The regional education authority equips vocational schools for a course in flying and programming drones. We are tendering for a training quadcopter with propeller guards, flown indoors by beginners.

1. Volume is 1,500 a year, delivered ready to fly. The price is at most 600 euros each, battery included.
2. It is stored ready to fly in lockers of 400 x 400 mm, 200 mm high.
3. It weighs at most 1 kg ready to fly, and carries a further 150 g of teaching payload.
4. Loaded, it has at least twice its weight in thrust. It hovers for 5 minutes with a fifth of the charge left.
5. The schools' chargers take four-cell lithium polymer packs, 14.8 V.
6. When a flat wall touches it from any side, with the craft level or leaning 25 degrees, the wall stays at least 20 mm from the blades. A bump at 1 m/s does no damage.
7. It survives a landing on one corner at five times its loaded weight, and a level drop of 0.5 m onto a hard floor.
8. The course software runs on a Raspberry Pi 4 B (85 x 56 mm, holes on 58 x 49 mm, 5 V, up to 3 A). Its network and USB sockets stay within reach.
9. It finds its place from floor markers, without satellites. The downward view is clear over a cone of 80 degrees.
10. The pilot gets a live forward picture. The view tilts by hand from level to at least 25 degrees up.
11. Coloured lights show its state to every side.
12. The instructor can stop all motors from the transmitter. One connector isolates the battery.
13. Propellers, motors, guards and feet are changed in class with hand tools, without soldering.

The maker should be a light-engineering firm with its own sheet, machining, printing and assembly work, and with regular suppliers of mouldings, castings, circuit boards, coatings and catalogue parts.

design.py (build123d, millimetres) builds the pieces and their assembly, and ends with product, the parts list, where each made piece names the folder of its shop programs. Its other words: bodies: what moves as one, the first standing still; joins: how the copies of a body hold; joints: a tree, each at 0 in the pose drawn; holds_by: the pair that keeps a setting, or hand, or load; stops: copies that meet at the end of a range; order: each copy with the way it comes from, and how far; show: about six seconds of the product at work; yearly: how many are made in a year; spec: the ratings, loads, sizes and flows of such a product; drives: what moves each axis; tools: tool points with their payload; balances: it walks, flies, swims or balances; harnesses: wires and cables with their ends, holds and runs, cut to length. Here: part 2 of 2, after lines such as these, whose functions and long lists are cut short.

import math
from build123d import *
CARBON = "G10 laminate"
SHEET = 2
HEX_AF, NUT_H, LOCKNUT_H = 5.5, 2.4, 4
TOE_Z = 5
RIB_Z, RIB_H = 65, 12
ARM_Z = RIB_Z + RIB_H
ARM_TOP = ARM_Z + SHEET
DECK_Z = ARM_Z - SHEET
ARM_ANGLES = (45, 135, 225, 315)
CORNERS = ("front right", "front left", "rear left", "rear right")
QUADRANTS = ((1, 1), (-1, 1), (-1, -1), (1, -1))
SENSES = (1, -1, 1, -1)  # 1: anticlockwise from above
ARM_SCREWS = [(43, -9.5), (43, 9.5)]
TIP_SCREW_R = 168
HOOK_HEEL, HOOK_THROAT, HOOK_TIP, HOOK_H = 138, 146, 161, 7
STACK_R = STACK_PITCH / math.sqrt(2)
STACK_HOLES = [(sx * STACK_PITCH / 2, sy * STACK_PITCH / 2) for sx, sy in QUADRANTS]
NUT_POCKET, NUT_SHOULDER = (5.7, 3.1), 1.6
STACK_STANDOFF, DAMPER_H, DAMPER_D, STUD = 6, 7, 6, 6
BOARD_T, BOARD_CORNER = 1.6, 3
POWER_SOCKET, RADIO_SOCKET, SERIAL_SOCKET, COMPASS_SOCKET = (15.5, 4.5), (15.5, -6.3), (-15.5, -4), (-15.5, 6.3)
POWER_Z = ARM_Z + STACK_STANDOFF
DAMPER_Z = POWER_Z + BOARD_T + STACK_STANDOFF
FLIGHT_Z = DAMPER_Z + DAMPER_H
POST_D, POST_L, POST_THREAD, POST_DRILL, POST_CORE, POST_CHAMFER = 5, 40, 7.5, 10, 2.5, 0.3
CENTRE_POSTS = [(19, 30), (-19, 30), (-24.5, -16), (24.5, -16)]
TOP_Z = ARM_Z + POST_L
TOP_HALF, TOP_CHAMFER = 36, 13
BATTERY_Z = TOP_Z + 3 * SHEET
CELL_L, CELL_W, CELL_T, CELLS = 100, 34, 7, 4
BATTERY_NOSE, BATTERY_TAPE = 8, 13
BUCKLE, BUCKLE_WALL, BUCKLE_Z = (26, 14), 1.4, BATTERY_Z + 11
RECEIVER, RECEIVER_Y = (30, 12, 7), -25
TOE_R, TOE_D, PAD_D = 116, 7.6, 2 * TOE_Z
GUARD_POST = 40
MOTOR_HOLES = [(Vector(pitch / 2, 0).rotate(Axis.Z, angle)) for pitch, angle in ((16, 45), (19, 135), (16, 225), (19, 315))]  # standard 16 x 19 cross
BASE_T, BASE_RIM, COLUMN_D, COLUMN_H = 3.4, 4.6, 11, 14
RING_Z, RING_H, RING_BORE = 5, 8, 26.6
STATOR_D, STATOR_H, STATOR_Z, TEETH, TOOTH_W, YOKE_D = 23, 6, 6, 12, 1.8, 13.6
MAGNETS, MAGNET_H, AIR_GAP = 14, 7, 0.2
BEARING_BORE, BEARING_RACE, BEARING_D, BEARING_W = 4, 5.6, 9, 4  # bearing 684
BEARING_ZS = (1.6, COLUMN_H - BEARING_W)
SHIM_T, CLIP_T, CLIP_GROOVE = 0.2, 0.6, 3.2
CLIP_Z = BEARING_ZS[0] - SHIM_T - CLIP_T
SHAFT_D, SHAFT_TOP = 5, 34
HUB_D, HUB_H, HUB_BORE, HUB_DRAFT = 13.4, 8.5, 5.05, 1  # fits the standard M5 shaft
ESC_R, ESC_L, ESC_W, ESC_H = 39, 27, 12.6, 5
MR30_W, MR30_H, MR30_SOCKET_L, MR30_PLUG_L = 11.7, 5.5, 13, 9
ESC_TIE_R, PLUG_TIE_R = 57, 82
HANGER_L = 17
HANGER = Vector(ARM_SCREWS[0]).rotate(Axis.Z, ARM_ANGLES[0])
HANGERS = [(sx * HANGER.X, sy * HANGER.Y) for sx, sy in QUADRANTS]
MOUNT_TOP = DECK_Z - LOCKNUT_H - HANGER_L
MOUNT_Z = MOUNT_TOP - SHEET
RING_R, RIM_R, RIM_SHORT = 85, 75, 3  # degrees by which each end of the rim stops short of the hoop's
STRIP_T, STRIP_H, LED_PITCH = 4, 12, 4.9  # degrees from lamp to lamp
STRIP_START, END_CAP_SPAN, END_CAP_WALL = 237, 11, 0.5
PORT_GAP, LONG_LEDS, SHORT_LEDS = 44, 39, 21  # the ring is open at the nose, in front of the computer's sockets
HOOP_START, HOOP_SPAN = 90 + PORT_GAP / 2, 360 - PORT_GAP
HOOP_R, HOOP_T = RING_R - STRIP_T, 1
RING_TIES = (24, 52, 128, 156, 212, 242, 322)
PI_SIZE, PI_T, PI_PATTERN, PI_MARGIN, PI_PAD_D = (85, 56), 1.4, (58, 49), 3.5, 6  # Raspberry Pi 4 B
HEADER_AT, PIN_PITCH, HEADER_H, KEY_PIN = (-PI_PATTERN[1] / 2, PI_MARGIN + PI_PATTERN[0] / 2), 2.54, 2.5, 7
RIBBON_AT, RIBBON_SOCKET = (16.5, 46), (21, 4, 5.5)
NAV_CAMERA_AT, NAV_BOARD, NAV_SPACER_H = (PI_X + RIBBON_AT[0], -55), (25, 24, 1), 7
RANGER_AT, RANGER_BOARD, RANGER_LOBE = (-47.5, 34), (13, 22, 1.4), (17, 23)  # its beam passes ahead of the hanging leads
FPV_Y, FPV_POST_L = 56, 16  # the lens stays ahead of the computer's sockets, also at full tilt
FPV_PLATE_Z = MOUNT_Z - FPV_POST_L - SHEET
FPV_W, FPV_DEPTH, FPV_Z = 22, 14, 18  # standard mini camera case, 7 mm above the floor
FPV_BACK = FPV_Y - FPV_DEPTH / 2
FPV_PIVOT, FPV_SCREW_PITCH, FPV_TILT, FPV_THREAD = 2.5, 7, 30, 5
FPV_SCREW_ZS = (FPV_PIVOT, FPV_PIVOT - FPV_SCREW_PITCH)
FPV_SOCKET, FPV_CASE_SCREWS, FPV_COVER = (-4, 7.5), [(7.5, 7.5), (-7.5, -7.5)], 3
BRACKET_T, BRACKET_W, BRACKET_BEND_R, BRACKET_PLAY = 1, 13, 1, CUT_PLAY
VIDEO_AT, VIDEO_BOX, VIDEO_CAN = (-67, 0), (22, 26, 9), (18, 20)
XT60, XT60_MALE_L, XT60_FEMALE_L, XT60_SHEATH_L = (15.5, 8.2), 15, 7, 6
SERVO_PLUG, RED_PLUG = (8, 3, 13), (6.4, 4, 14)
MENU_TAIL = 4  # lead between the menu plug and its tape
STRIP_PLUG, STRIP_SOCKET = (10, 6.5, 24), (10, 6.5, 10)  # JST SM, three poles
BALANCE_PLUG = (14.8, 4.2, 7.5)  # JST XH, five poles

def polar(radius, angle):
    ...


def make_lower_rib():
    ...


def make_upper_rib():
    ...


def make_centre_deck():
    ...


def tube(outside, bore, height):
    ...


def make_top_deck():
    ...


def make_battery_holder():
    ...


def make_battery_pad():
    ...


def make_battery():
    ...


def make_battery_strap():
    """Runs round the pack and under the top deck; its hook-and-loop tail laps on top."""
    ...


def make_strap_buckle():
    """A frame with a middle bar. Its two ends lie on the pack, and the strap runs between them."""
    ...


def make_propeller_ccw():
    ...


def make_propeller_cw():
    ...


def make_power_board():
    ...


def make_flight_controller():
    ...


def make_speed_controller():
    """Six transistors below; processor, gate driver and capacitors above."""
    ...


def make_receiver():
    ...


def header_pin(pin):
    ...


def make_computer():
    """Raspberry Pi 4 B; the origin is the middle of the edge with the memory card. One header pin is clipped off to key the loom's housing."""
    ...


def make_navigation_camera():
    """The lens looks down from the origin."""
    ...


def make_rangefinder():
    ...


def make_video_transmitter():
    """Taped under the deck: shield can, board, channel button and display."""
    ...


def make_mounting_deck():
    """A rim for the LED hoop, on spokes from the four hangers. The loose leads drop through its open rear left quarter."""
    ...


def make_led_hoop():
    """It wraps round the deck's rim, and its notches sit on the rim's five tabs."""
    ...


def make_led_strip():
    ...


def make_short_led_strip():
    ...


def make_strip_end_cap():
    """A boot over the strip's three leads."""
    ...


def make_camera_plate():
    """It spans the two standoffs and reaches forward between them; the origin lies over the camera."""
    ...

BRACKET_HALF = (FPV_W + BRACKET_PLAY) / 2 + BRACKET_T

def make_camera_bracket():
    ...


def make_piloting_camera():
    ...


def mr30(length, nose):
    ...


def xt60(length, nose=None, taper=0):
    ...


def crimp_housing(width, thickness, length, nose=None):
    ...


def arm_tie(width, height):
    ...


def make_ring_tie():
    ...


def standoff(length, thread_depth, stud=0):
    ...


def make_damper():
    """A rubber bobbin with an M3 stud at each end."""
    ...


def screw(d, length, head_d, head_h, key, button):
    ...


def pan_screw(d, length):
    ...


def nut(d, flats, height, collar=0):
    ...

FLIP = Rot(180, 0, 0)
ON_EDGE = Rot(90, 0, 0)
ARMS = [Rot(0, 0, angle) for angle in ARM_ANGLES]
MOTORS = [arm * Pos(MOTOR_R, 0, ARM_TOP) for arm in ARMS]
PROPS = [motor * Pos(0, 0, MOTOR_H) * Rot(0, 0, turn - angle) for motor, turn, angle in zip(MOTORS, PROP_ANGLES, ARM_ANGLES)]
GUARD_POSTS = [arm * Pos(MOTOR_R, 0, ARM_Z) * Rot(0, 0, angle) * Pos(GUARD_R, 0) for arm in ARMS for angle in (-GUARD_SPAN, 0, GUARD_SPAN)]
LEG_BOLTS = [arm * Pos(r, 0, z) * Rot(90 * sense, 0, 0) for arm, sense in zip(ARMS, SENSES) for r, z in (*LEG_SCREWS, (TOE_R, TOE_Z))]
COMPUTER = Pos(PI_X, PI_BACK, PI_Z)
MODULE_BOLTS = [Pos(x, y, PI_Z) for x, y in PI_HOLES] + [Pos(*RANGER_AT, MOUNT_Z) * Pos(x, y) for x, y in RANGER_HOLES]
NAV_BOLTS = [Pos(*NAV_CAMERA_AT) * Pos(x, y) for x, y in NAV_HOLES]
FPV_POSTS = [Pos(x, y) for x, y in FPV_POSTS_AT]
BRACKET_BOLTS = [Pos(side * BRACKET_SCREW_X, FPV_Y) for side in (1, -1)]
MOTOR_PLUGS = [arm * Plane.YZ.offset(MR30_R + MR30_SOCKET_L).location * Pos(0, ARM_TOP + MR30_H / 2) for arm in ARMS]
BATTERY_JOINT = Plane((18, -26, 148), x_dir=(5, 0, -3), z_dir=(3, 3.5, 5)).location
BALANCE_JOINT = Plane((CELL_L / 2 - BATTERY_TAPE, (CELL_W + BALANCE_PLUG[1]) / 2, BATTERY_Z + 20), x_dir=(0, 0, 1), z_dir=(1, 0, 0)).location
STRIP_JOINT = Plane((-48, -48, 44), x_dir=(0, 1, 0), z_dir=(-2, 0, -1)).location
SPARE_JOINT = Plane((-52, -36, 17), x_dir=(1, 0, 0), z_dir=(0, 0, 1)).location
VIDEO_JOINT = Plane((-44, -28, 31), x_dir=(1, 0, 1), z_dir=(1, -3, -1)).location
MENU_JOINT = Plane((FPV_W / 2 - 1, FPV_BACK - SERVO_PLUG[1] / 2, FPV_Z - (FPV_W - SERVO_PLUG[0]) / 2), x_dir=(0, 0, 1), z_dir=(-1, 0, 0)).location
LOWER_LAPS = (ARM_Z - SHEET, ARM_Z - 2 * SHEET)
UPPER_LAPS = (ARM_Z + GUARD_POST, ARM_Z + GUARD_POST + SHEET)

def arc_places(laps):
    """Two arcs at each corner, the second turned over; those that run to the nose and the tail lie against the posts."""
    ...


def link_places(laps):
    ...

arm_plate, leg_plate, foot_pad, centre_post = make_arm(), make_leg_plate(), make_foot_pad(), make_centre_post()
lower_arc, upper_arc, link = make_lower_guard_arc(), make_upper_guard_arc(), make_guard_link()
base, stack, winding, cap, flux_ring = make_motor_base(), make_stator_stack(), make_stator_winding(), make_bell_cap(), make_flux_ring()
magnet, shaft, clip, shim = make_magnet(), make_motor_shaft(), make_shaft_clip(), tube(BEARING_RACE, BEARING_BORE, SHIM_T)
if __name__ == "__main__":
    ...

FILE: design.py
    outer_ring, inner_ring = tube(BEARING_D, BEARING_RACE + 0.1, BEARING_W), tube(BEARING_RACE, BEARING_BORE, BEARING_W)
    propeller_ccw, propeller_cw = make_propeller_ccw(), make_propeller_cw()
    speed_controller, motor_socket, motor_plug = make_speed_controller(), mr30(MR30_SOCKET_L, Mode.SUBTRACT), mr30(MR30_PLUG_L, Mode.ADD)
    controller_tie, plug_tie, ring_tie = arm_tie(ESC_W, ESC_H), arm_tie(MR30_W - 1, MR30_H), make_ring_tie()
    guard_post, hanger, camera_post = standoff(GUARD_POST, 8), standoff(HANGER_L, 8), standoff(FPV_POST_L, 7)
    stack_standoff, damper, red_plug = standoff(STACK_STANDOFF, 5, STUD), make_damper(), crimp_housing(*RED_PLUG, Mode.SUBTRACT)
    sensor_spacer = tube(4, 2, NAV_SPACER_H)
    m3x5, m3x8, m3x10, m3x12, m3x14 = (screw(3, length, 5.7, 1.65, 2, button=True) for length in (5, 8, 10, 12, 14))
    m2x5, m2x6, m2x12 = pan_screw(2, 5), pan_screw(2, 6), screw(2, 12, 3.8, 2, 1.5, button=False)
    leg_screw, module_screw = screw(3, 12, 5.5, 3, 2.5, button=False), screw(2.5, 6, 4.7, 1.4, 1.5, button=True)
    m2_nut, m25_nut, m3_nut = nut(2, 4, 1.6), nut(2.5, 5, 2), nut(3, HEX_AF, NUT_H)
    m2_locknut, m3_locknut, m5_locknut = nut(2, 4, 1.6, 0.6), nut(3, HEX_AF, NUT_H, LOCKNUT_H - NUT_H), nut(5, 8, 4.7, 1.5)

    assembly = Compound(children=[
        Pos(0, 0, DECK_Z) * make_centre_deck(),  # Centre deck-1
        ARMS[0] * Pos(0, SHEET / 2, RIB_Z) * ON_EDGE * make_lower_rib(),  # Lower rib-1
        ARMS[1] * Pos(0, SHEET / 2, RIB_Z) * ON_EDGE * make_upper_rib(),  # Upper rib-1
        *[arm * Pos(STACK_R, 0, DECK_Z - NUT_SHOULDER) * Rot(180, 0, 90) * m3_nut for arm in ARMS],  # Trapped nut
        *[arm * Pos(0, 0, ARM_Z) * arm_plate for arm in ARMS],  # Arm
        *[Pos(sx * HANGER.Y, sy * HANGER.X, ARM_TOP) * m3x10 for sx, sy in QUADRANTS],  # Arm screw
        *[Pos(x, y, ARM_TOP) * m3x14 for x, y in HANGERS],  # Long arm screw
        *[arm * Pos(x, y, DECK_Z) * FLIP * m3_locknut for arm in ARMS for x, y in ARM_SCREWS],  # Arm nut

        *[motor * base for motor in MOTORS],  # Motor base
        *[motor * Pos(0, 0, STATOR_Z) * stack for motor in MOTORS],  # Stator stack
        *[motor * Pos(0, 0, STATOR_Z) * winding for motor in MOTORS],  # Stator winding
        *[motor * Pos(0, 0, z) * outer_ring for motor in MOTORS for z in BEARING_ZS],  # Bearing outer ring
        *[motor * Pos(0, 0, z) * inner_ring for motor in MOTORS for z in BEARING_ZS],  # Bearing inner ring
        *[motor * shaft for motor in MOTORS],  # Motor shaft
        *[motor * Pos(0, 0, CLIP_Z + CLIP_T) * shim for motor in MOTORS],  # Shaft shim
        *[motor * Pos(0, 0, CLIP_Z) * clip for motor in MOTORS],  # Shaft clip
        *[motor * cap for motor in MOTORS],  # Bell cap
        *[motor * Pos(0, 0, RING_Z) * flux_ring for motor in MOTORS],  # Flux ring
        *[motor * Pos(0, 0, RING_Z + (RING_H - MAGNET_H) / 2) * Rot(0, 0, k * 360 / MAGNETS) * magnet for motor in MOTORS for k in range(MAGNETS)],  # Magnet
        *[motor * Pos(hole.X, hole.Y, -SHEET) * FLIP * m3x5 for motor in MOTORS for hole in MOTOR_HOLES],  # Motor screw
        *[place * propeller_ccw for place in PROPS[0::2]],  # Propeller CCW
        *[place * propeller_cw for place in PROPS[1::2]],  # Propeller CW
        *[place * Pos(0, 0, HUB_H) * m5_locknut for place in PROPS[0::2]],  # Red propeller nut
        *[place * Pos(0, 0, HUB_H) * m5_locknut for place in PROPS[1::2]],  # Black propeller nut

        *[arm * Pos(ESC_R, 0, ARM_TOP) * speed_controller for arm in ARMS],  # Speed controller
        *[place * FLIP * motor_socket for place in MOTOR_PLUGS],  # Motor socket
        *[place * motor_plug for place in MOTOR_PLUGS],  # Motor plug
        *[arm * Pos(ESC_TIE_R, 0, ARM_TOP) * Rot(0, 0, 90 - 90 * sense) * controller_tie for arm, sense in zip(ARMS, SENSES)],  # Controller tie
        *[arm * Pos(PLUG_TIE_R, 0, ARM_TOP) * Rot(0, 0, 90 + 90 * sense) * plug_tie for arm, sense in zip(ARMS, SENSES)],  # Plug tie

        *[Pos(x, y, z) * stack_standoff for z in (ARM_Z, POWER_Z + BOARD_T) for x, y in STACK_HOLES],  # Stack standoff
        Pos(0, 0, POWER_Z) * make_power_board(),  # Power board-1
        *[Pos(x, y, DAMPER_Z) * damper for x, y in STACK_HOLES],  # Damper
        Pos(0, 0, FLIGHT_Z) * make_flight_controller(),  # Flight controller-1
        *[Pos(x, y, FLIGHT_Z + BOARD_T) * m3_nut for x, y in STACK_HOLES],  # Stack nut

        *[Pos(x, y, ARM_Z) * centre_post for x, y in CENTRE_POSTS],  # Centre post
        *[Pos(x, y, DECK_Z) * FLIP * m3x8 for x, y in CENTRE_POSTS],  # Post screw
        *[Pos(x, y, TOP_Z + SHEET) * m3x8 for x, y in CENTRE_POSTS],  # Post screw
        Pos(0, 0, TOP_Z) * make_top_deck(),  # Top deck-1
        Pos(0, RECEIVER_Y, TOP_Z) * make_receiver(),  # Receiver-1
        Pos(0, 0, TOP_Z + SHEET) * make_battery_holder(),  # Battery holder-1
        Pos(0, 0, TOP_Z + 2 * SHEET) * make_battery_pad(),  # Battery pad-1
        Pos(0, 0, BATTERY_Z) * make_battery(),  # Battery-1
        Pos(0, 0, TOP_Z) * make_battery_strap(),  # Battery strap-1
        Pos(0, -CELL_W / 2, BUCKLE_Z) * make_strap_buckle(),  # Strap buckle-1
        BATTERY_JOINT * xt60(XT60_FEMALE_L, Mode.ADD),  # Battery plug-1
        BATTERY_JOINT * FLIP * xt60(XT60_MALE_L, Mode.SUBTRACT),  # Power plug-1
        BATTERY_JOINT * FLIP * Pos(0, 0, XT60_MALE_L) * xt60(XT60_SHEATH_L, taper=6),  # Plug sheath-1
        STRIP_JOINT * crimp_housing(*STRIP_PLUG, Mode.ADD),  # Strip plug-1
        STRIP_JOINT * FLIP * crimp_housing(*STRIP_SOCKET, Mode.SUBTRACT),  # Strip socket-1
        VIDEO_JOINT * crimp_housing(*RED_PLUG, Mode.ADD),  # Video supply plug-1
        *[place * red_plug for place in (VIDEO_JOINT * FLIP, SPARE_JOINT)],  # Transmitter plug
        BALANCE_JOINT * crimp_housing(*BALANCE_PLUG),  # Balance plug-1
        MENU_JOINT * crimp_housing(*SERVO_PLUG),  # Menu plug-1

        *[Pos(x, y, MOUNT_TOP) * hanger for x, y in HANGERS],  # Deck standoff
        *[Pos(x, y, MOUNT_Z) * FLIP * m3x8 for x, y in HANGERS],  # Deck screw
        Pos(0, 0, MOUNT_Z) * make_mounting_deck(),  # Mounting deck-1
        Pos(0, 0, MOUNT_Z) * Rot(0, 0, HOOP_START) * make_led_hoop(),  # LED hoop-1
        Pos(0, 0, MOUNT_Z) * Rot(0, 0, STRIP_START) * make_led_strip(),  # LED strip-1
        Pos(0, 0, MOUNT_Z) * Rot(0, 0, HOOP_START) * make_short_led_strip(),  # Short LED strip-1
        Pos(0, 0, MOUNT_Z) * Rot(0, 0, STRIP_START) * make_strip_end_cap(),  # Strip end cap-1
        *[Rot(0, 0, angle - 90) * Pos(0, RING_R, MOUNT_Z) * ring_tie for angle in RING_TIES],  # Ring tie
        COMPUTER * make_computer(),  # Computer-1
        Pos(*RANGER_AT, MOUNT_TOP) * make_rangefinder(),  # Rangefinder-1
        *[place * FLIP * module_screw for place in MODULE_BOLTS],  # Module screw
        *[place * Pos(0, 0, PI_T + SHEET) * m25_nut for place in MODULE_BOLTS],  # Module nut
        Pos(*NAV_CAMERA_AT, MOUNT_TOP + NAV_SPACER_H) * make_navigation_camera(),  # Navigation camera-1
        *[place * Pos(0, 0, MOUNT_TOP) * sensor_spacer for place in NAV_BOLTS],  # Sensor spacer
        *[place * Pos(0, 0, MOUNT_Z) * FLIP * m2x12 for place in NAV_BOLTS],  # Sensor screw
        *[place * Pos(0, 0, MOUNT_TOP + NAV_SPACER_H + NAV_BOARD[2]) * m2_nut for place in NAV_BOLTS],  # Sensor nut
        Pos(*VIDEO_AT, MOUNT_Z) * make_video_transmitter(),  # Video transmitter-1

        *[place * Pos(0, 0, FPV_PLATE_Z + SHEET) * camera_post for place in FPV_POSTS],  # Camera standoff
        *[place * Pos(0, 0, MOUNT_TOP) * m3x8 for place in FPV_POSTS],  # Plate screw
        *[place * Pos(0, 0, FPV_PLATE_Z) * FLIP * m3x8 for place in FPV_POSTS],  # Plate screw
        Pos(0, FPV_Y, FPV_PLATE_Z) * make_camera_plate(),  # Camera plate-1
        Pos(0, FPV_Y, FPV_PLATE_Z) * make_camera_bracket(),  # Camera bracket-1
        *[place * Pos(0, 0, FPV_PLATE_Z - BRACKET_T) * FLIP * m2x6 for place in BRACKET_BOLTS],  # Bracket screw
        *[place * Pos(0, 0, FPV_PLATE_Z + SHEET) * m2_locknut for place in BRACKET_BOLTS],  # Bracket nut
        Pos(0, FPV_Y, FPV_Z) * make_piloting_camera(),  # Piloting camera-1
        *[Pos(side * BRACKET_HALF, FPV_Y, FPV_Z + z) * Rot(0, 90 * side, 0) * m2x5 for side in (1, -1) for z in FPV_SCREW_ZS],  # Camera screw

        *[arm * Pos(0, y, 0) * ON_EDGE * leg_plate for arm in ARMS for y in (-0.5 * SHEET, 1.5 * SHEET)],  # Leg plate
        *[arm * Pos(TOE_R, SHEET / 2, TOE_Z) * ON_EDGE * foot_pad for arm in ARMS],  # Foot pad
        *[place * Pos(0, 0, 1.5 * SHEET) * leg_screw for place in LEG_BOLTS],  # Leg screw
        *[place * FLIP * Pos(0, 0, 1.5 * SHEET) * m3_locknut for place in LEG_BOLTS],  # Leg nut

        *[place * lower_arc for place in arc_places(LOWER_LAPS)],  # Lower guard arc
        *[place * upper_arc for place in arc_places(UPPER_LAPS)],  # Upper guard arc
        *[place * link for place in link_places(LOWER_LAPS) + link_places(UPPER_LAPS)],  # Guard link
        *[arm * Pos(TIP_SCREW_R, 0, ARM_TOP) * m3x12 for arm in ARMS],  # Tip screw
        *[arm * Pos(TIP_SCREW_R, 0, LOWER_LAPS[1]) * FLIP * m3_locknut for arm in ARMS],  # Tip nut
        *[place * guard_post for place in GUARD_POSTS],  # Guard post
        *[place * Pos(0, 0, -2 * SHEET) * FLIP * m3x10 for place in GUARD_POSTS],  # Guard screw
        *[place * Pos(0, 0, GUARD_POST + 2 * SHEET) * m3x10 for place in GUARD_POSTS],  # Guard screw
    ])


# Pieces

CARBON_LOOK, CLEAR_LOOK, BLACK, RED, YELLOW = "#1d1d20 plastic", "clear", "black plastic", "#ec4058 anodised aluminium", "#f0ac3c plastic"
MOTOR = "brushless outrunner motor 2306, 2400 rpm/V, 14.8 V, 30 A peak"
STRIP = "addressable LED strip WS2812B-V5 in silicone sleeve, 144 a metre"
LONG_STRIP, SHORT_STRIP = f"{STRIP}, {LONG_LEDS} lamps, 5 V 7 W", f"{STRIP}, {SHORT_LEDS} lamps, 5 V 4 W"
PROPELLER = "three-blade propeller 5 x 3.2 inch, balanced, for a 5 mm shaft"
STRAP = "hook-and-loop strap 20 x 180 with buckle"
BATTERY = "lithium polymer battery, 4 cells, 14.8 V 2300 mAh 50 C, with XT60 and balance plugs"
TRANSMITTER = "video transmitter 5.8 GHz 25 mW, 14.8 V 2 W, with camera supply and two JST RCY plugs"


def made(name, material, finish, **more):
    return {name: {"folder": name.lower().replace(" ", "_"), "material": material, "finish": finish, **more}}


def bought(name, what, finish, material, grams, **more):
    return {name: {"bought": what, "finish": finish, "material": material, "grams": grams, **more}}


def standard(what, *names, finish="blackened steel", material="steel"):
    return {name: {"bought": what, "finish": finish, "material": material} for name in names}


def thread(start, end, d=3, pitch=0.5, male=False):
    return {"male": male, "d": d, "pitch": pitch, "from": start, "to": end}


def tapped_ends(length, depth):
    return [thread((0, 0, 0), (0, 0, depth)), thread((0, 0, length), (0, 0, length - depth))]


PIECES = {
    **made("Centre deck", CARBON, CARBON_LOOK),
    **made("Lower rib", CARBON, CARBON_LOOK),
    **made("Upper rib", CARBON, CARBON_LOOK),
    **made("Arm", CARBON, CARBON_LOOK),
    **made("Camera plate", CARBON, CARBON_LOOK),
    **made("Leg plate", "PC", CLEAR_LOOK),
    **made("Lower guard arc", "PC", CLEAR_LOOK),
    **made("Upper guard arc", "PC", CLEAR_LOOK),
    **made("Guard link", "PC", CLEAR_LOOK),
    **made("Top deck", "PC", CLEAR_LOOK),
    **made("Battery holder", "PC", CLEAR_LOOK),
    **made("Mounting deck", "PC", CLEAR_LOOK),
    **made("LED hoop", "PP", "white plastic"),
    **made("Foot pad", "silicone", "#e4e0dc rubber"),
    **made("Battery pad", "rubber EPDM", "#55585a rubber"),
    **made("Camera bracket", "aluminium 5052-H32", "black anodised aluminium"),
    **made("Centre post", "aluminium 6061-T6", "#e8559c anodised aluminium", threads=tapped_ends(POST_L, POST_THREAD)),
    **made("Power board", "FR4", BLACK),
    **made("Flight controller", "FR4", BLACK),

    **bought("Motor base", MOTOR, RED, "aluminium", 3.5, threads=[thread(hole, hole + (0, 0, BASE_T)) for hole in MOTOR_HOLES]),
    **bought("Stator stack", MOTOR, "#3f6b55 paint", "electrical steel", 7.5),
    **bought("Stator winding", MOTOR, "copper", "copper", 4.5),
    **bought("Bearing outer ring", MOTOR, "steel", "steel", 0.7),
    **bought("Bearing inner ring", MOTOR, "steel", "steel", 0.3),
    **bought("Motor shaft", MOTOR, "steel", "steel", 3.5, threads=[thread((0, 0, SHAFT_TOP), (0, 0, SHAFT_TOP - 8), SHAFT_D, 0.8, male=True)]),
    **bought("Shaft shim", MOTOR, "brass", "brass", 0.02),
    **bought("Shaft clip", MOTOR, "blackened steel", "steel", 0.1),
    **bought("Bell cap", MOTOR, RED, "aluminium", 3),
    **bought("Flux ring", MOTOR, "black paint", "steel", 4.5),
    **bought("Magnet", MOTOR, "nickel", "neodymium", 0.3),
    **bought("Propeller CCW", f"{PROPELLER}, anticlockwise", "#26221f plastic", "PC", 4.1),
    **bought("Propeller CW", f"{PROPELLER}, clockwise", "#26221f plastic", "PC", 4.1),
    **bought("Speed controller", "brushless speed controller 30 A, 2 to 4 cells, in clear sleeve", "#c4c2c0 plastic", "FR4", 5),
    **bought("Motor socket", "MR30 socket", YELLOW, "PA6", 1.2),
    **bought("Motor plug", "MR30 plug with sheath", "#3c3a3c plastic", "PA6", 1.2),
    **bought("Battery", BATTERY, "#e6e2ea plastic", "lithium polymer", 218),
    **bought("Battery plug", BATTERY, YELLOW, "PA6", 3),
    **bought("Balance plug", BATTERY, "white plastic", "PA6", 0.4),
    **bought("Power plug", "XT60 plug with sheath", YELLOW, "PA6", 3.5),
    **bought("Plug sheath", "XT60 plug with sheath", "#55525a plastic", "PA6", 0.5),
    **bought("Strip plug", "JST SM plug, three-pole, keyed and latching, sleeved", BLACK, "PA6", 0.8),
    **bought("Strip socket", "JST SM socket, three-pole, keyed and latching", "#e0402c plastic", "PA6", 0.4),
    **bought("Video supply plug", "JST RCY plug, two-pole", "#e0402c plastic", "PA6", 0.4),
    **bought("Transmitter plug", TRANSMITTER, "#e0402c plastic", "PA6", 0.4),
    **bought("Menu plug", "three-pole servo plug", BLACK, "PA6", 0.4),
    **bought("Battery strap", STRAP, "black fabric", "fabric", 4, flexible=True),
    **bought("Strap buckle", STRAP, BLACK, "PA6", 0.5),
    **bought("Receiver", "radio receiver 2.4 GHz with i-BUS output, 5 V 0.2 W", BLACK, "ABS", 4),
    **bought("Computer", "single-board computer Raspberry Pi 4 B, 5 V 6 W, for a 3 A supply", "#2a7045 plastic", "FR4", 46),
    **bought("Navigation camera", "camera module OV5647 with wide lens, 3.3 V 0.5 W", BLACK, "FR4", 6),
    **bought("Rangefinder", "laser rangefinder module VL53L1X, 3.3 V 0.1 W", "#5a2d82 plastic", "FR4", 1),
    **bought("Video transmitter", TRANSMITTER, "#1f5a55 plastic", "FR4", 7),
    **bought("Piloting camera", "FPV camera, 22 mm mini case, 5 V 0.6 W", "#2a2a30 plastic", "ABS", 12,
             threads=[thread((side * FPV_W / 2, 0, z), (side * (FPV_W / 2 - FPV_THREAD), 0, z), 2, 0.4) for side in (1, -1) for z in FPV_SCREW_ZS]),
    **bought("LED strip", LONG_STRIP, "#ead9c6 plastic", "silicone", 12.4),
    **bought("Short LED strip", SHORT_STRIP, "#ead9c6 plastic", "silicone", 6.7),
    **bought("Strip end cap", LONG_STRIP, "#f4e6e6 plastic", "silicone", 1),
    **bought("Controller tie", "cable tie 2.5 x 100, natural", "white plastic", "PA6", 0.3, flexible=True),
    **bought("Plug tie", "cable tie 2.5 x 100, black", BLACK, "PA6", 0.3, flexible=True),
    **bought("Ring tie", "cable tie 2.5 x 80, black", BLACK, "PA6", 0.2, flexible=True),
    **bought("Guard post", "nylon standoff M3 x 40, female both ends", BLACK, "PA6", 1.1, threads=tapped_ends(GUARD_POST, 8)),
    **bought("Deck standoff", "nylon standoff M3 x 17, female both ends", BLACK, "PA6", 0.4, threads=tapped_ends(HANGER_L, 8)),
    **bought("Camera standoff", "nylon standoff M3 x 16, female both ends", BLACK, "PA6", 0.4, threads=tapped_ends(FPV_POST_L, 7)),
    **bought("Stack standoff", "aluminium standoff M3 x 6, male and female", "black anodised aluminium", "aluminium", 0.4,
             threads=[thread((0, 0, 0), (0, 0, -STUD), male=True), thread((0, 0, STACK_STANDOFF), (0, 0, STACK_STANDOFF - 5))]),
    **bought("Damper", "vibration damper 6 x 7 with two M3 studs", "black rubber", "rubber on steel studs", 0.8,
             threads=[thread((0, 0, 0), (0, 0, -4), male=True), thread((0, 0, DAMPER_H), (0, 0, DAMPER_H + STUD), male=True)]),
    **bought("Sensor spacer", "round nylon standoff M2 x 7, tapped through", "white plastic", "PA6", 0.07, threads=[thread((0, 0, 0), (0, 0, NAV_SPACER_H), 2, 0.4)]),
    # Motor screws, stack standoffs, dampers and stack nuts take thread lock; nylon standoffs and nuts grip their screws by themselves.
    # Every screw stands at least two pitches out of its locknut.
    **standard("ISO7380 M3x5", "Motor screw"),
    **standard("ISO7380 M3x8", "Post screw", "Deck screw", "Plate screw"),
    **standard("ISO7380 M3x10", "Arm screw", "Guard screw"),
    **standard("ISO7380 M3x12", "Tip screw"),
    **standard("ISO7380 M3x14", "Long arm screw"),
    **standard("ISO4762 M3x12", "Leg screw"),
    **standard("ISO7380 M2.5x6", "Module screw"),
    **standard("ISO7045 M2x5", "Camera screw"),
    **standard("ISO7045 M2x6", "Bracket screw"),
    **standard("ISO4762 M2x12", "Sensor screw"),
    **standard("ISO10511 M2", "Bracket nut"),
    **standard("ISO4032 M2", "Sensor nut", finish="white plastic", material="PA6"),
    **standard("ISO4032 M2.5", "Module nut", finish="white plastic", material="PA6"),
    **standard("ISO4032 M3", "Trapped nut", "Stack nut"),
    **standard("ISO10511 M3", "Arm nut", "Leg nut", "Tip nut"),
    **standard("ISO7040 M5", "Red propeller nut", finish="#e0585a anodised aluminium", material="aluminium"),
    # The black nuts are left-hand, like the shafts of the two clockwise motors
    **standard("ISO7040 M5", "Black propeller nut", finish="black anodised aluminium", material="aluminium"),
}


def copies(name, count, batch=0):
    """The names of one batch of copies."""
    return [f"{name}-{batch * count + k + 1}" for k in range(count)]


def stator(k):
    return [copy for name, count in (("Motor base", 1), ("Stator stack", 1), ("Stator winding", 1), ("Bearing outer ring", 2)) for copy in copies(name, count, k)]


def bell(k):
    parts = (("Motor shaft", 1), ("Bell cap", 1), ("Flux ring", 1), ("Magnet", MAGNETS), ("Bearing inner ring", 2), ("Shaft shim", 1), ("Shaft clip", 1))
    return [copy for name, count in parts for copy in copies(name, count, k)]


PROPELLERS = [f"Propeller {'CCW' if sense > 0 else 'CW'}-{k // 2 + 1}" for k, sense in enumerate(SENSES)]
PROPELLER_NUTS = [f"{'Red' if sense > 0 else 'Black'} propeller nut-{k // 2 + 1}" for k, sense in enumerate(SENSES)]
ROTORS = [f"{corner} rotor" for corner in CORNERS]

# Order of assembly

UP, DOWN = (0, 0, 1), (0, 0, -1)


def way(angle):
    return (*polar(1, angle), 0)


def put(names, side, travel=20):
    return {"put": [names] if isinstance(names, str) else names, "from": side, "travel": travel}


def arm_steps(k):
    slide = Vector(way(ARM_ANGLES[k])) * (HOOK_TIP - HOOK_THROAT + 1)
    return [{"put": [f"Arm-{k + 1}"], "path": [slide, (0, 0, 20)]}, put([f"Arm screw-{k + 1}", f"Long arm screw-{k + 1}"], UP), put(copies("Arm nut", 2, k), DOWN),
            put(stator(k) + bell(k), UP, 40), put(copies("Motor screw", 4, k), DOWN)]


def leg_steps(k):
    right, left = way(ARM_ANGLES[k] - 90), way(ARM_ANGLES[k] + 90)
    heads, nuts = (right, left)[::SENSES[k]]
    return [put(f"Leg plate-{2 * k + 1}", right), put(f"Foot pad-{k + 1}", left), put(f"Leg plate-{2 * k + 2}", left),
            put(copies("Leg screw", 3, k), heads), put(copies("Leg nut", 3, k), nuts)]


def one_by_one(numbers, *parts):
    """Each screw gets its nut or post before the next is set."""
    return [put(f"{name}-{n}", side) for n in numbers for name, side in parts]


def guard_steps():
    """Every post and strip is screwed down as it is set. In the upper tier, every other strip slides in under the one before it."""
    post, posts = (("Guard screw", DOWN), ("Guard post", UP)), len(GUARD_POSTS)
    ring = []
    for k, angle in enumerate(ARM_ANGLES):
        yield from one_by_one([3 * k + 2], *post)
        yield put(f"Guard link-{k + 1}", UP if k % 2 else DOWN)
        yield from one_by_one([3 * k + 3, (3 * k + 3) % posts + 1], *post)
        ring += [(strip, way(angle + 45)) for strip in (f"Upper guard arc-{2 * k + 1}", f"Guard link-{k + 5}", f"Upper guard arc-{(2 * k + 3) % 8 + 1}")]
    for k, (strip, outward) in enumerate(ring):
        yield put(strip, UP if k % 2 else outward)
        if k:
            yield put(f"Guard screw-{posts + (k + 1) % posts + 1}", UP)
    yield put(f"Guard screw-{posts + 2}", UP)

# The loom is plugged to the computer's header while the belly lies open on the bench.
BELLY_STEPS = [
    {"put": ["Mounting deck-1"]}, *one_by_one((1, 2), ("Plate screw", UP), ("Camera standoff", DOWN)),
    put("Computer-1", DOWN, 40), *one_by_one((1, 2, 3, 4), ("Module screw", DOWN), ("Module nut", UP)),
    put("Rangefinder-1", UP), *one_by_one((5, 6), ("Module screw", DOWN), ("Module nut", UP)),
    *one_by_one((1, 2, 3, 4), ("Sensor screw", DOWN), ("Sensor spacer", UP)), put("Navigation camera-1", UP), put(copies("Sensor nut", 4), UP),
    put("LED hoop-1", UP), put(["LED strip-1", "Strip end cap-1"], UP), put("Short LED strip-1", UP), {"put": copies("Ring tie", len(RING_TIES)), "in_place": "tied"},
    put(["Video transmitter-1", *copies("Transmitter plug", 2)], DOWN),
    {"group": "camera mount", "steps": [{"put": ["Camera plate-1"]}, put("Camera bracket-1", DOWN), *one_by_one((1, 2), ("Bracket screw", DOWN), ("Bracket nut", UP)),
                                        put("Piloting camera-1", DOWN, 30), put(copies("Camera screw", 2), way(0)), put(copies("Camera screw", 2, 1), way(180))]},
    put("@camera mount", DOWN), put(copies("Plate screw", 2, 1), DOWN, 35),
    put("Strip socket-1", DOWN, 50), put("Strip plug-1", STRIP_JOINT.z_axis.direction),
    put("Video supply plug-1", VIDEO_JOINT.z_axis.direction, 7), put("Menu plug-1", way(270)),
]

# Top deck and battery come in from the nose, under the power plug.
FROM_THE_NOSE = [(0, 0, 2), (0, 70, 0), (0, 0, 50)]

ORDER = [
    {"put": ["Lower rib-1"]}, put("Upper rib-1", UP), put("Centre deck-1", UP),
    *[step for k, angle in enumerate(ARM_ANGLES, 1) for step in (put(f"Trapped nut-{k}", way(angle + 90), 8), put(f"Stack standoff-{k}", UP))],
    *[step for k in range(4) for step in arm_steps(k)],
    *one_by_one((1, 2, 3, 4), ("Post screw", DOWN), ("Centre post", UP)), put(copies("Deck standoff", 4), DOWN),
    # All ten heavy leads are soldered to the loose board, trimmed and inspected.
    {"group": "power unit", "steps": [{"put": ["Power board-1"]}, put(["Power plug-1", "Plug sheath-1"], UP)]},
    put("@power unit", UP, 50), put(copies("Stack standoff", 4, 1), UP),
    put(copies("Speed controller", 4), UP), put(copies("Motor socket", 4), UP),
    *[{"put": [f"Motor plug-{k + 1}"], "path": [Vector(way(angle)) * 7, (0, 0, 30)]} for k, angle in enumerate(ARM_ANGLES)],
    {"put": copies("Controller tie", 4) + copies("Plug tie", 4), "in_place": "tied"},
    {"group": "belly", "steps": BELLY_STEPS}, put("@belly", DOWN, 40), put(copies("Deck screw", 4), DOWN, 10),
    put(copies("Damper", 4), UP), put("Flight controller-1", UP), put(copies("Stack nut", 4), UP),
    *[step for k in range(4) for step in leg_steps(k)],
    *[step for k, angle in enumerate(ARM_ANGLES)
      for step in (*[put(arc, way(angle), 40) for arc in copies("Lower guard arc", 2, k)], *one_by_one([k + 1], ("Tip screw", UP), ("Tip nut", DOWN)))],
    *guard_steps(),
    {"group": "battery deck", "steps": [{"put": ["Top deck-1"]}, put("Battery holder-1", UP), put("Battery pad-1", UP), put("Receiver-1", DOWN)]},
    {"put": ["@battery deck"], "path": FROM_THE_NOSE}, put(copies("Post screw", 4, 1), UP),
    put(PROPELLERS, UP, 30), put(PROPELLER_NUTS, UP),
    {"put": ["Battery-1", "Balance plug-1"], "path": FROM_THE_NOSE}, put("Strap buckle-1", way(180), 70), {"put": ["Battery strap-1"], "in_place": "threaded"},
    put("Battery plug-1", BATTERY_JOINT.z_axis.direction, 8),
]

# Wiring
# 14.8 V, 18 A in hover and 110 A for seconds: battery, XT60 pair, power board J1. The XT60 is the isolator.
#   The motors' supply has no fuse, as is usual in multirotors: one that opened would drop the craft.
#   J2 to J5: 7 A to each speed controller at rated torque (11 A in the phases, through an MR30 pair), and 27 A for seconds.
#   J7.1, fused 1.5 A: 0.3 A to the video transmitter, which gives the piloting camera 5 V; a spare red plug for a payload.
# Three 5 V rails, each from its own fused and current-limited converter, so that a short on one leaves the others up:
#   +5V, 1 A, J6: 0.3 A to the flight controller and its receiver.
#   +5V_PI, 4 A, J7.5 and 6: up to 3 A to the computer, on two contacts each way.
#   +5V_LED, 3 A, J7.8: 2.2 A to the two LED strips at full white.
# 3.3 V from the computer: rangefinder (I2C) and navigation camera (ribbon).
# Flight controller J2 to J5: a twisted pair to each speed controller. J6: receiver; the pilot's kill switch stops all motors through it.
#   J7: computer. J8: USB for setting up, guarded by a TVS array. J9: I2C, free for a remote compass.
# The pack has no protection board: the flight controller reads its voltage and is set to land at 14 V; computer and lamps go off at 10 V.
# Flight controller, speed controllers and video transmitter draw until the XT60 is pulled.


def spot(place, *point):
    return tuple((place * Pos(*point)).position)


def heading(place, *direction):
    return tuple(Vector(spot(place, *direction)) - place.position)


def power(reference, **more):
    return {"board": "Power board-1", "ref": reference, **more}


def control(reference, **more):
    return {"board": "Flight controller-1", "ref": reference, **more}


def end(copy, by, at, out, row, **more):
    return {"on": copy, "by": by, "at": at, "out": out, "row": row, **more}


def plug(copy, mate, by, place, length, **more):
    return end(mate, by, spot(place, 0, 0, length), heading(place, *UP), heading(place, 1, 0, 0), drawn=copy, **more)


def pair(net, start, finish, gauge, amps):
    return [[net, f"{start}.1", f"{finish}.1", f"AWG{gauge} red silicone", amps], ["GND", f"{start}.2", f"{finish}.2", f"AWG{gauge} black silicone", amps]]


def strip_pads(copy, angle):
    return end(copy, "solder", (*polar(HOOP_R + 1.6, angle), MOUNT_Z + STRIP_H), UP, way(angle + 90), pitch=1.7)


def strip_wires(data, start, finish, gauge, amps):
    return [[net, f"{start}.{pin}", f"{finish}.{pin}", f"AWG{gauge} {colour} silicone", load]
            for pin, (net, colour, load) in enumerate((("+5V_LED", "red", amps), (data, "white", 0.01), ("GND", "black", amps)), 1)]


def drive_harnesses(k):
    arm, (sx, sy), n, corner = ARMS[k], QUADRANTS[k], k + 1, CORNERS[k].capitalize()
    controller, inward, across = f"Speed controller-{n}", way(ARM_ANGLES[k] + 180), way(ARM_ANGLES[k] - 90 * sy)
    side = -sx * sy
    supply, signal = DRIVE_RUNS[sy]
    off_board, off_controller = (UP, UP) if sy > 0 else ((2 * sx, -3, 3), (-2 * sx, -2, 4))

    def mirrored(run):
        return [(sx * item[0], *item[1:]) if isinstance(item, tuple) else item for item in run]

    return [
        {"name": f"{corner} phases", "after": f"Motor plug-{n}",
         "ends": {"motor": end(f"Motor base-{n}", "lead", spot(MOTORS[k], -COLUMN_D / 2 - 1, 0, BASE_T / 2), inward, way(ARM_ANGLES[k] + 90), pitch=2),
                  "plug": plug(f"Motor plug-{n}", f"Motor socket-{n}", "MR30", MOTOR_PLUGS[k], MR30_PLUG_L)},
         "runs": [["motor", 23, "plug"]],
         "wires": [[f"{phase}{n}", f"motor.{pin}", f"plug.{pin}", "AWG20 black silicone", 11] for pin, phase in enumerate("UVW", 1)]},
        {"name": f"{corner} supply", "after": "Power board-1",
         "ends": {"board": power(f"J{n + 1}", out=off_board),
                  "esc": end(controller, "solder", spot(arm, ESC_R + 1.5, 0, ARM_TOP + 3.4), off_controller, way(ARM_ANGLES[k] + 90 * side), pitch=4, after=controller)},
         "runs": [mirrored(supply)], "wires": pair("VBAT", "board", "esc", 16, 7)},
        {"name": f"{corner} signal", "after": "Stack nut-1",
         "ends": {"board": control(f"J{n + 1}", keyed=f"label: motor {n}"), "esc": end(controller, "lead", spot(arm, ESC_R, 5 * side, ARM_TOP + 2.3), inward, across, pitch=1.2)},
         "runs": [{"via": mirrored(signal), "cover": "twisted", "dressed": True}],
         "wires": [[f"PWM{n}", "board.1", "esc.1", "AWG26 white silicone", 0.01], ["GND", "board.2", "esc.2", "AWG26 black silicone", 0.01]]},
    ]


def wound_round(post, radius, start, heights):
    """Quarter turns up a centre post."""
    return [tuple(Vector(*post, z) + polar(radius, start + 90 * k)) for k, z in enumerate(heights)]


# Supply and signal runs of the right-hand arms, front and rear
DRIVE_RUNS = {
    1: (["board", 38, (14, 23, 94), (24, 24, 96), "esc"], ["esc", 47, (26, 21, 84), (23, 26, 88), (23, 33, 92), (17, 35, 97), (10, 30, 101), "board"]),
    -1: (["board", 24, "esc"], ["esc", 88, *wound_round(CENTRE_POSTS[3], 4.3, 0, [83 + 2 * k for k in range(11)]), (19, -23, 103), (14, -28, 101), (9, -27, 101), "board"]),
}

MENU_WIRES = spot(MENU_JOINT, 0, 0, SERVO_PLUG[2])

HARNESSES = [
    *[harness for k in range(4) for harness in drive_harnesses(k)],
    {"name": "Battery lead",
     "ends": {"plus": end("Battery-1", "lead", (CELL_L / 2 + 6, -6, BATTERY_Z + 19), (3, 0, 4), (0, 1, 0)),
              "minus": end("Battery-1", "lead", (CELL_L / 2 + BATTERY_NOSE, 5, BATTERY_Z + 8), (4, 0, 3), (0, 1, 0)),
              "plug": plug("Battery plug-1", "Power plug-1", "XT60", BATTERY_JOINT, XT60_FEMALE_L)},
     "runs": [["plug", 72, (30, -14, 165), (44, -9, 169), (58, -7, 164), (63, -6, 152), "plus"],
              ["plug", 88, (34, -8, 161), (48, 1, 163), (63, 5, 159), (70, 5, 148), "minus"]],
     "wires": [["VBAT", "plus.1", "plug.1", "AWG12 red silicone", 30], ["GND", "minus.1", "plug.2", "AWG12 black silicone", 30]]},
    {"name": "Balance lead",
     "ends": {"cells": end("Battery-1", "lead", (CELL_L / 2 + 4, 7, BATTERY_Z + 22), (1, 1, 1), (-1, 0, 1), pitch=1.4),
              "plug": end("Balance plug-1", "lead", spot(BALANCE_JOINT, 0, 0, BALANCE_PLUG[2]), (1, 0, 0), UP, pitch=2.5)},
     "runs": [["cells", 27, (57, 17, BATTERY_Z + 23), "plug"]],
     "wires": [[net, f"cells.{pin}", f"plug.{pin}", f"AWG24 {colour} silicone", 0.2]
               for pin, (net, colour) in enumerate((("GND", "black"), ("CELL1", "white"), ("CELL2", "white"), ("CELL3", "white"), ("VBAT", "red")), 1)]},
    {"name": "Power lead", "after": "Power plug-1",
     "ends": {"board": power("J1", out=(0, -1, 0)),
              "plug": plug("Plug sheath-1", "Power plug-1", "XT60", BATTERY_JOINT * FLIP, XT60_MALE_L + XT60_SHEATH_L)},
     "holds": {"relief": {"tie": "Top deck-1", "at": (2.5, -TOP_HALF - 5, TOP_Z + SHEET / 2), "along": (-3, -1, -9), "after": "@battery deck"}},
     "runs": [["plug", 16.5, "relief", 46, (-1, -41, 100), "board"]], "wires": pair("VBAT", "plug", "board", 12, 30)},
    {"name": "Flight controller supply", "after": "Stack nut-1", "ends": {"board": power("J6"), "fc": control("J1")},
     "runs": [["board", 28, (31, POWER_SOCKET[1], 94), "fc"]],
     "wires": [[net, f"board.{pin}", f"fc.{pin}", f"AWG28 {colour} silicone", 0.15]
               for net, pin, colour in (("+5V", 1, "red"), ("+5V", 2, "red"), ("VSENSE", 4, "yellow"), ("GND", 5, "black"), ("GND", 6, "black"))]},
    {"name": "Receiver lead", "after": "@battery deck",
     "ends": {"fc": control("J6"), "radio": end("Receiver-1", "lead", (RECEIVER[0] / 2, RECEIVER_Y, TOP_Z - 5), (1, 0, 0), UP, pitch=1)},
     "runs": [["radio", 45, (27, -26, 111), (32, -15, 107), "fc"]],
     "wires": [[net, f"fc.{pin}", f"radio.{pin}", f"AWG28 {colour} silicone", 0.05] for pin, (net, colour) in enumerate((("VSYS", "red"), ("RC", "white"), ("GND", "black")), 1)]},
    # Coaxial feed; its screen ends a quarter wave, 31 mm, before the tip.
    {"name": "Aerial", "after": "Receiver-1",
     "ends": {"radio": end("Receiver-1", "U.FL", (3 - RECEIVER[0] / 2, RECEIVER_Y, TOP_Z - RECEIVER[2]), DOWN, (0, 1, 0), exit=(-1, 0, 0)),
              "feed": {"by": "strip", "at": (-22, -29, TOP_Z + SHEET + 0.8), "along": (3, -2, 0)},
              "tip": {"by": "open", "at": (-10, -56, TOP_Z + 7), "out": (-1, 4, -1)}},
     "holds": {"deck": {"by": "tape", "on": "Top deck-1", "at": (-29, -26, TOP_Z + SHEET + 0.6), "along": (1, 0, 0)}},
     "runs": [["radio", 45, (-30, -26, 108), (-40, -26, 114), "deck", 8, "feed"], ["feed", 31, "tip"]],
     "cables": [{"kind": "grey coax", "d": 0.8, "from": "radio", "to": "feed"}], "wires": [["RF", "feed.1", "tip.1", "AWG30 white PTFE", 0.01]]},
    {"name": "Computer loom", "after": "Video supply plug-1",
     "ends": {"pi": end("Computer-1", "Dupont 2x7", spot(COMPUTER, HEADER_AT[0], header_pin(KEY_PIN).Y, PI_T + HEADER_H), UP, (0, 1, 0),
                        keyed=f"cavity {KEY_PIN} is blanked, so it seats only over the clipped pin"),
              "board": power("J7", after="@belly"), "fc": control("J7", after="Stack nut-1", keyed="label: computer"),
              "sensor": end("Rangefinder-1", "solder", (RANGER_AT[0] - 4.5, RANGER_AT[1], MOUNT_TOP + RANGER_BOARD[2]), UP, (0, 1, 0), pitch=PIN_PITCH),
              "strip": plug("Strip socket-1", "Strip plug-1", "JST SM 3", STRIP_JOINT * FLIP, STRIP_SOCKET[2]),
              "video": plug("Video supply plug-1", "Transmitter plug-1", "Dupont 2", VIDEO_JOINT, RED_PLUG[2])},
     "holds": {"y": {"at": (-32, 0, 77), "along": (-1, 0, 1)}, "split": {"at": (-33, -34, 58), "along": (1, -1, 0)},
               "relief": {"tie": "Deck standoff-3", "at": (-HANGER.X - 5.2, -HANGER.Y, 61), "along": (0, -2, -1), "after": "@belly"}},
     "runs": [["pi", 10, "y"], ["y", 27, (-36, 0, 84), (-31, 0, 88), "board"], ["y", 40, (-37, -3, 86), (-33, SERIAL_SOCKET[1], 98), "fc"],
              ["pi", 60, (-33, 6, 74), (-42, 11, 73), (-50, 22, 68), "sensor"],
              ["y", 43, (-39, -2, 81), (-45, -8, 73), "relief", 15, "split"], ["split", 27, (-28, -42, 56), "strip"],
              ["split", 95, (-18, -40, 59), (-4, -45, 56), (-3, -44, 46), (-22, -46, 29), "video"]],
     "wires": [*[[net, f"board.{socket}", f"pi.{pin}", f"AWG24 {colour} silicone", 1.5]
                 for net, socket, pin, colour in (("+5V_PI", 5, 2, "red"), ("+5V_PI", 6, 4, "red"), ("GND", 3, 6, "black"), ("GND", 4, 14, "black"))],
               ["RX", "fc.3", "pi.8", "AWG28 green silicone", 0.01], ["TX", "fc.2", "pi.10", "AWG28 yellow silicone", 0.01],
               *[[net, f"pi.{pin}", f"sensor.{k}", f"AWG28 {colour} silicone", 0.03]
                 for k, (net, pin, colour) in enumerate((("+3V3", 1, "orange"), ("SDA", 3, "yellow"), ("SCL", 5, "green"), ("GND", 9, "blue")), 1)],
               ["+5V_LED", "board.8", "strip.1", "AWG22 red silicone", 2.2], ["GND", "board.7", "strip.3", "AWG22 black silicone", 2.2],
               ["LED", "pi.12", "strip.2", "AWG26 white silicone", 0.01], *pair("VAUX", "board", "video", 24, 0.3)]},
    {"name": "Strip lead", "after": "Strip plug-1",
     "ends": {"strip": end("LED strip-1", "lead", (*polar(HOOP_R + 2.5, STRIP_START), MOUNT_Z + STRIP_H / 2), way(STRIP_START - 90), UP, pitch=1.7),
              "plug": plug("Strip plug-1", "Strip socket-1", "JST SM 3", STRIP_JOINT, STRIP_PLUG[2])},
     "runs": [{"via": ["strip", 76, (-58, -60, 58), (-73, -54, 49), (-84, -50, 37), (-79, -48, 31), "plug"], "cover": "bonded"}],
     "wires": strip_wires("LED", "plug", "strip", 22, 2.2)},
    {"name": "Strip link", "after": "Ring tie-1",
     "ends": {"long": strip_pads("LED strip-1", STRIP_START + (LONG_LEDS - 0.5) * LED_PITCH), "short": strip_pads("Short LED strip-1", HOOP_START + LED_PITCH / 2)},
     "holds": {"sockets": {"by": "tape", "on": "Computer-1", "at": spot(COMPUTER, 1, 83, PI_T + 17.5), "along": (-1, 0, 0)}},
     "runs": [["long", 43, (26, 71, 72), "sockets", 39, (-26, 71, 72), "short"]], "wires": strip_wires("LED2", "long", "short", 24, 0.8)},
    # The ribbon rises out of its upright socket, turns over and is taped down. It is bent to its way, with no slack to bow up against the ribs.
    {"name": "Camera ribbon", "after": "Sensor nut-1",
     "ends": {"pi": end("Computer-1", "FFC 15", spot(COMPUTER, *RIBBON_AT, PI_T + RIBBON_SOCKET[2]), UP, (1, 0, 0)),
              "camera": end("Navigation camera-1", "FFC 15", (NAV_CAMERA_AT[0], NAV_CAMERA_AT[1] + 9, MOUNT_TOP + NAV_SPACER_H + 2), (0, 1, 0), (1, 0, 0))},
     "holds": {"board": {"by": "tape", "on": "Computer-1", "at": (NAV_CAMERA_AT[0], 10, MOUNT_Z + 3.3), "along": (0, -1, 0), "row": (1, 0, 0)}},
     "runs": [{"via": ["pi", 26, (NAV_CAMERA_AT[0], 27, 61.5), "board", 57.5, (NAV_CAMERA_AT[0], -4, 57.5), (NAV_CAMERA_AT[0], -26, 58.5), "camera"], "dressed": True}],
     "cables": [{"kind": "FFC 15-way 1.0 pitch", "from": "pi", "to": "camera", "amps": 0.2}]},
    {"name": "Transmitter lead", "after": "Video supply plug-1",
     "ends": {"video": end("Video transmitter-1", "solder", (VIDEO_AT[0] + 6, -VIDEO_BOX[1] / 2, MOUNT_Z - VIDEO_BOX[2] + 0.8), (0, -1, 0), (1, 0, 0), pitch=2),
              "plug": plug("Transmitter plug-1", "Video supply plug-1", "Dupont 2", VIDEO_JOINT * FLIP, RED_PLUG[2]),
              "spare": end("Transmitter plug-2", "lead", spot(SPARE_JOINT, 0, 0, RED_PLUG[2]), UP, (1, 0, 0), pitch=PIN_PITCH)},
     "runs": [["video", 28, "plug"], ["video", 31, "spare"]],
     "wires": pair("VAUX", "plug", "video", 26, 0.3) + pair("VAUX", "video", "spare", 26, 0.1)},
    # A sleeve dipole on a coaxial feed: the screen is turned back over 13 mm, a quarter wave, and the core stands out as far.
    # A dab of neutral-cure silicone behind the plug keeps it from swivelling the aerial into the rangefinder's beam
    {"name": "Video aerial", "after": "Video supply plug-1",
     "ends": {"video": end("Video transmitter-1", "U.FL", (VIDEO_AT[0] + 1.5, 0, MOUNT_Z - VIDEO_BOX[2]), DOWN, (0, 1, 0), exit=(1, 0, 0)),
              "feed": {"by": "strip", "at": (-63, 11, 30), "along": (5, 11, 5)},
              "tip": {"by": "open", "at": (-58, 22, 35), "out": (-5, -11, -5)}},
     "holds": {"relief": {"by": "glue", "on": "Video transmitter-1", "at": (VIDEO_AT[0] + 9, 0, MOUNT_Z - VIDEO_BOX[2] - 0.7), "along": (1, 0, 0)},
               "sleeve": {"at": (-68, 0, 25), "along": (5, 11, 5)}},
     "runs": [["video", 6, "relief", 75, (-44, 0, 41), (-40, -4, 30), (-45, -8, 18), (-60, -10, 18), "sleeve"],
              {"via": ["sleeve", 13, "feed"], "cover": "grey sleeve"}, ["feed", 13, "tip"]],
     "cables": [{"kind": "black coax", "d": 1.1, "from": "video", "to": "feed"}], "wires": [["RF", "feed.1", "tip.1", "AWG30 white PTFE", 0.01]]},
    # Both leads are cut short, so that their loops stay out of the navigation camera's view
    # The menu lead is taped to the back cover just behind its plug, which so tilts with the camera and cannot swing
    {"name": "Camera lead", "after": "Menu plug-1",
     "ends": {"camera": end("Piloting camera-1", "PicoBlade 6", (FPV_SOCKET[0], FPV_BACK, FPV_Z + FPV_SOCKET[1]), (0, -1, 0), (-1, 0, 0)),
              "video": end("Video transmitter-1", "solder", (VIDEO_AT[0] + VIDEO_BOX[0] / 2, -7, MOUNT_Z - VIDEO_BOX[2] + 0.8), (1, 0, 0), (0, 1, 0), pitch=2),
              "menu": end("Menu plug-1", "lead", MENU_WIRES, heading(MENU_JOINT, *UP), heading(MENU_JOINT, 1, 0, 0), pitch=PIN_PITCH)},
     "holds": {"bar": {"tie": "Mounting deck-1", "at": (-12, -HANGER.Y - 5, MOUNT_Z - 1.2), "along": (-1, 0, 0)},
               "back": {"by": "tape", "on": "Piloting camera-1", "at": (MENU_WIRES[0] - MENU_TAIL, FPV_BACK - 1, MENU_WIRES[2]), "along": (1, 0, 0)}},
     "runs": [{"via": ["camera", 90, (-2, 28, 27), (4, 6, 33), (6, -12, 40), (5, -23, 45), (-2, -28, 49), "bar", 56, (-25, -29, 50), (-34, -13, 48), "video"],
               "cover": "twisted"},
              ["camera", 50, (-12, FPV_BACK - 6, 28), (-23, FPV_BACK - 4, 23), (-21, FPV_BACK - 2, 13), "back", MENU_TAIL, "menu"]],
     "wires": [*pair("CAM5V", "video", "camera", 28, 0.12), ["VIDEO", "video.3", "camera.3", "AWG28 yellow silicone", 0.01],
               ["MENU", "camera.5", "menu.1", "AWG28 red silicone", 0.01], ["GND", "camera.6", "menu.2", "AWG28 black silicone", 0.01]]},
]


def flight(*stages):
    turned = [0] * len(ROTORS)
    for seconds, turns in stages:
        turned = [angle + 360 * sense * count for angle, sense, count in zip(turned, SENSES, turns)]
        yield {"move": dict(zip(ROTORS, turned)), "light": True, "seconds": seconds, "steady": True}


product = {
    "name": "Training quadcopter with propeller guard",
    "yearly": 1500,
    "pieces": PIECES,
    "bodies": {"frame": ["Centre deck-1"], "camera": ["Piloting camera-1", "Menu plug-1", *copies("Camera screw", 4)],
               **{rotor: bell(k) + [PROPELLERS[k], PROPELLER_NUTS[k]] for k, rotor in enumerate(ROTORS)}},
    "joins": [
        # "glue": double-sided tape
        ["Battery holder-1", "Top deck-1", "glue"], ["Battery pad-1", "Battery holder-1", "glue"],
        ["Receiver-1", "Top deck-1", "glue"], ["Video transmitter-1", "Mounting deck-1", "glue"],
        # "tie": the strap is drawn tight and closed by hook and loop
        ["Battery strap-1", "Top deck-1", "tie"], ["Battery strap-1", "Battery-1", "tie"],
        # "press": the plugs hold by their sprung contacts and part by hand
        ["Battery plug-1", "Power plug-1", "press"], ["Strip plug-1", "Strip socket-1", "press"], ["Video supply plug-1", "Transmitter plug-1", "press"],
        *[[f"Motor plug-{k}", f"Motor socket-{k}", "press"] for k in range(1, 5)],
        *[[f"Motor socket-{k}", f"Speed controller-{k}", "solder"] for k in range(1, 5)],
        *[[f"{tie}-{k}", f"{held}-{k}", "tie"] for k in range(1, 5)
          for tie, held in (("Controller tie", "Speed controller"), ("Controller tie", "Arm"), ("Plug tie", "Motor plug"), ("Plug tie", "Arm"))],
        *[[f"Ring tie-{k}", held, "tie"] for k, angle in enumerate(RING_TIES, 1)
          for held in ("Short LED strip-1" if HOOP_START < angle < STRIP_START else "LED strip-1", "LED hoop-1", "Mounting deck-1")],
    ],
    "joints": [*[{"name": rotor, "type": "hinge", "on": "frame", "moves": rotor, "at": motor.position + (0, 0, STATOR_Z + STATOR_H / 2), "axis": UP}
                 for rotor, motor in zip(ROTORS, MOTORS)],
               {"name": "camera tilt", "type": "hinge", "on": "frame", "moves": "camera", "at": (0, FPV_Y, FPV_Z + FPV_PIVOT), "axis": (1, 0, 0),
                "range": [0, FPV_TILT], "holds_by": ["Camera screw-2", "Camera bracket-1"]}],
    "stops": [{"joint": "camera tilt", "at": angle, "between": ["Camera screw-2", "Camera bracket-1"]} for angle in (0, FPV_TILT)],
    # 0.004 N m/A: 11 A without end, 30 A for seconds; 25,000 rpm. Hover with payload takes 0.035 N m.
    "drives": [{"joint": rotor, "by": [f"Stator stack-{k}", f"Flux ring-{k}"], "rated": 0.044, "peak": 0.12, "speed": 150000} for k, rotor in enumerate(ROTORS, 1)],
    "tools": [{"on": "Mounting deck-1", "at": (0, -HANGER.Y, MOUNT_Z), "payload_kg": 0.15}],
    "balances": True,
    "harnesses": HARNESSES,
    "order": ORDER,
    "show": list(flight((1, (1, 1, 1, 1)), (1.5, (4, 4, 4, 4)), (1, (2, 2, 3, 3)), (1, (2, 3, 3, 2)), (1, (3, 2, 3, 2)), (1, (1, 1, 1, 1)))),
    "spec": {"size": [355, 355, None], "grams": 850, "volts": 14.8,
             "loads": [{"on": f"Motor base-{k}", "newtons": 9, "way": UP, "at": motor.position} for k, motor in enumerate(MOTORS, 1)]},
}
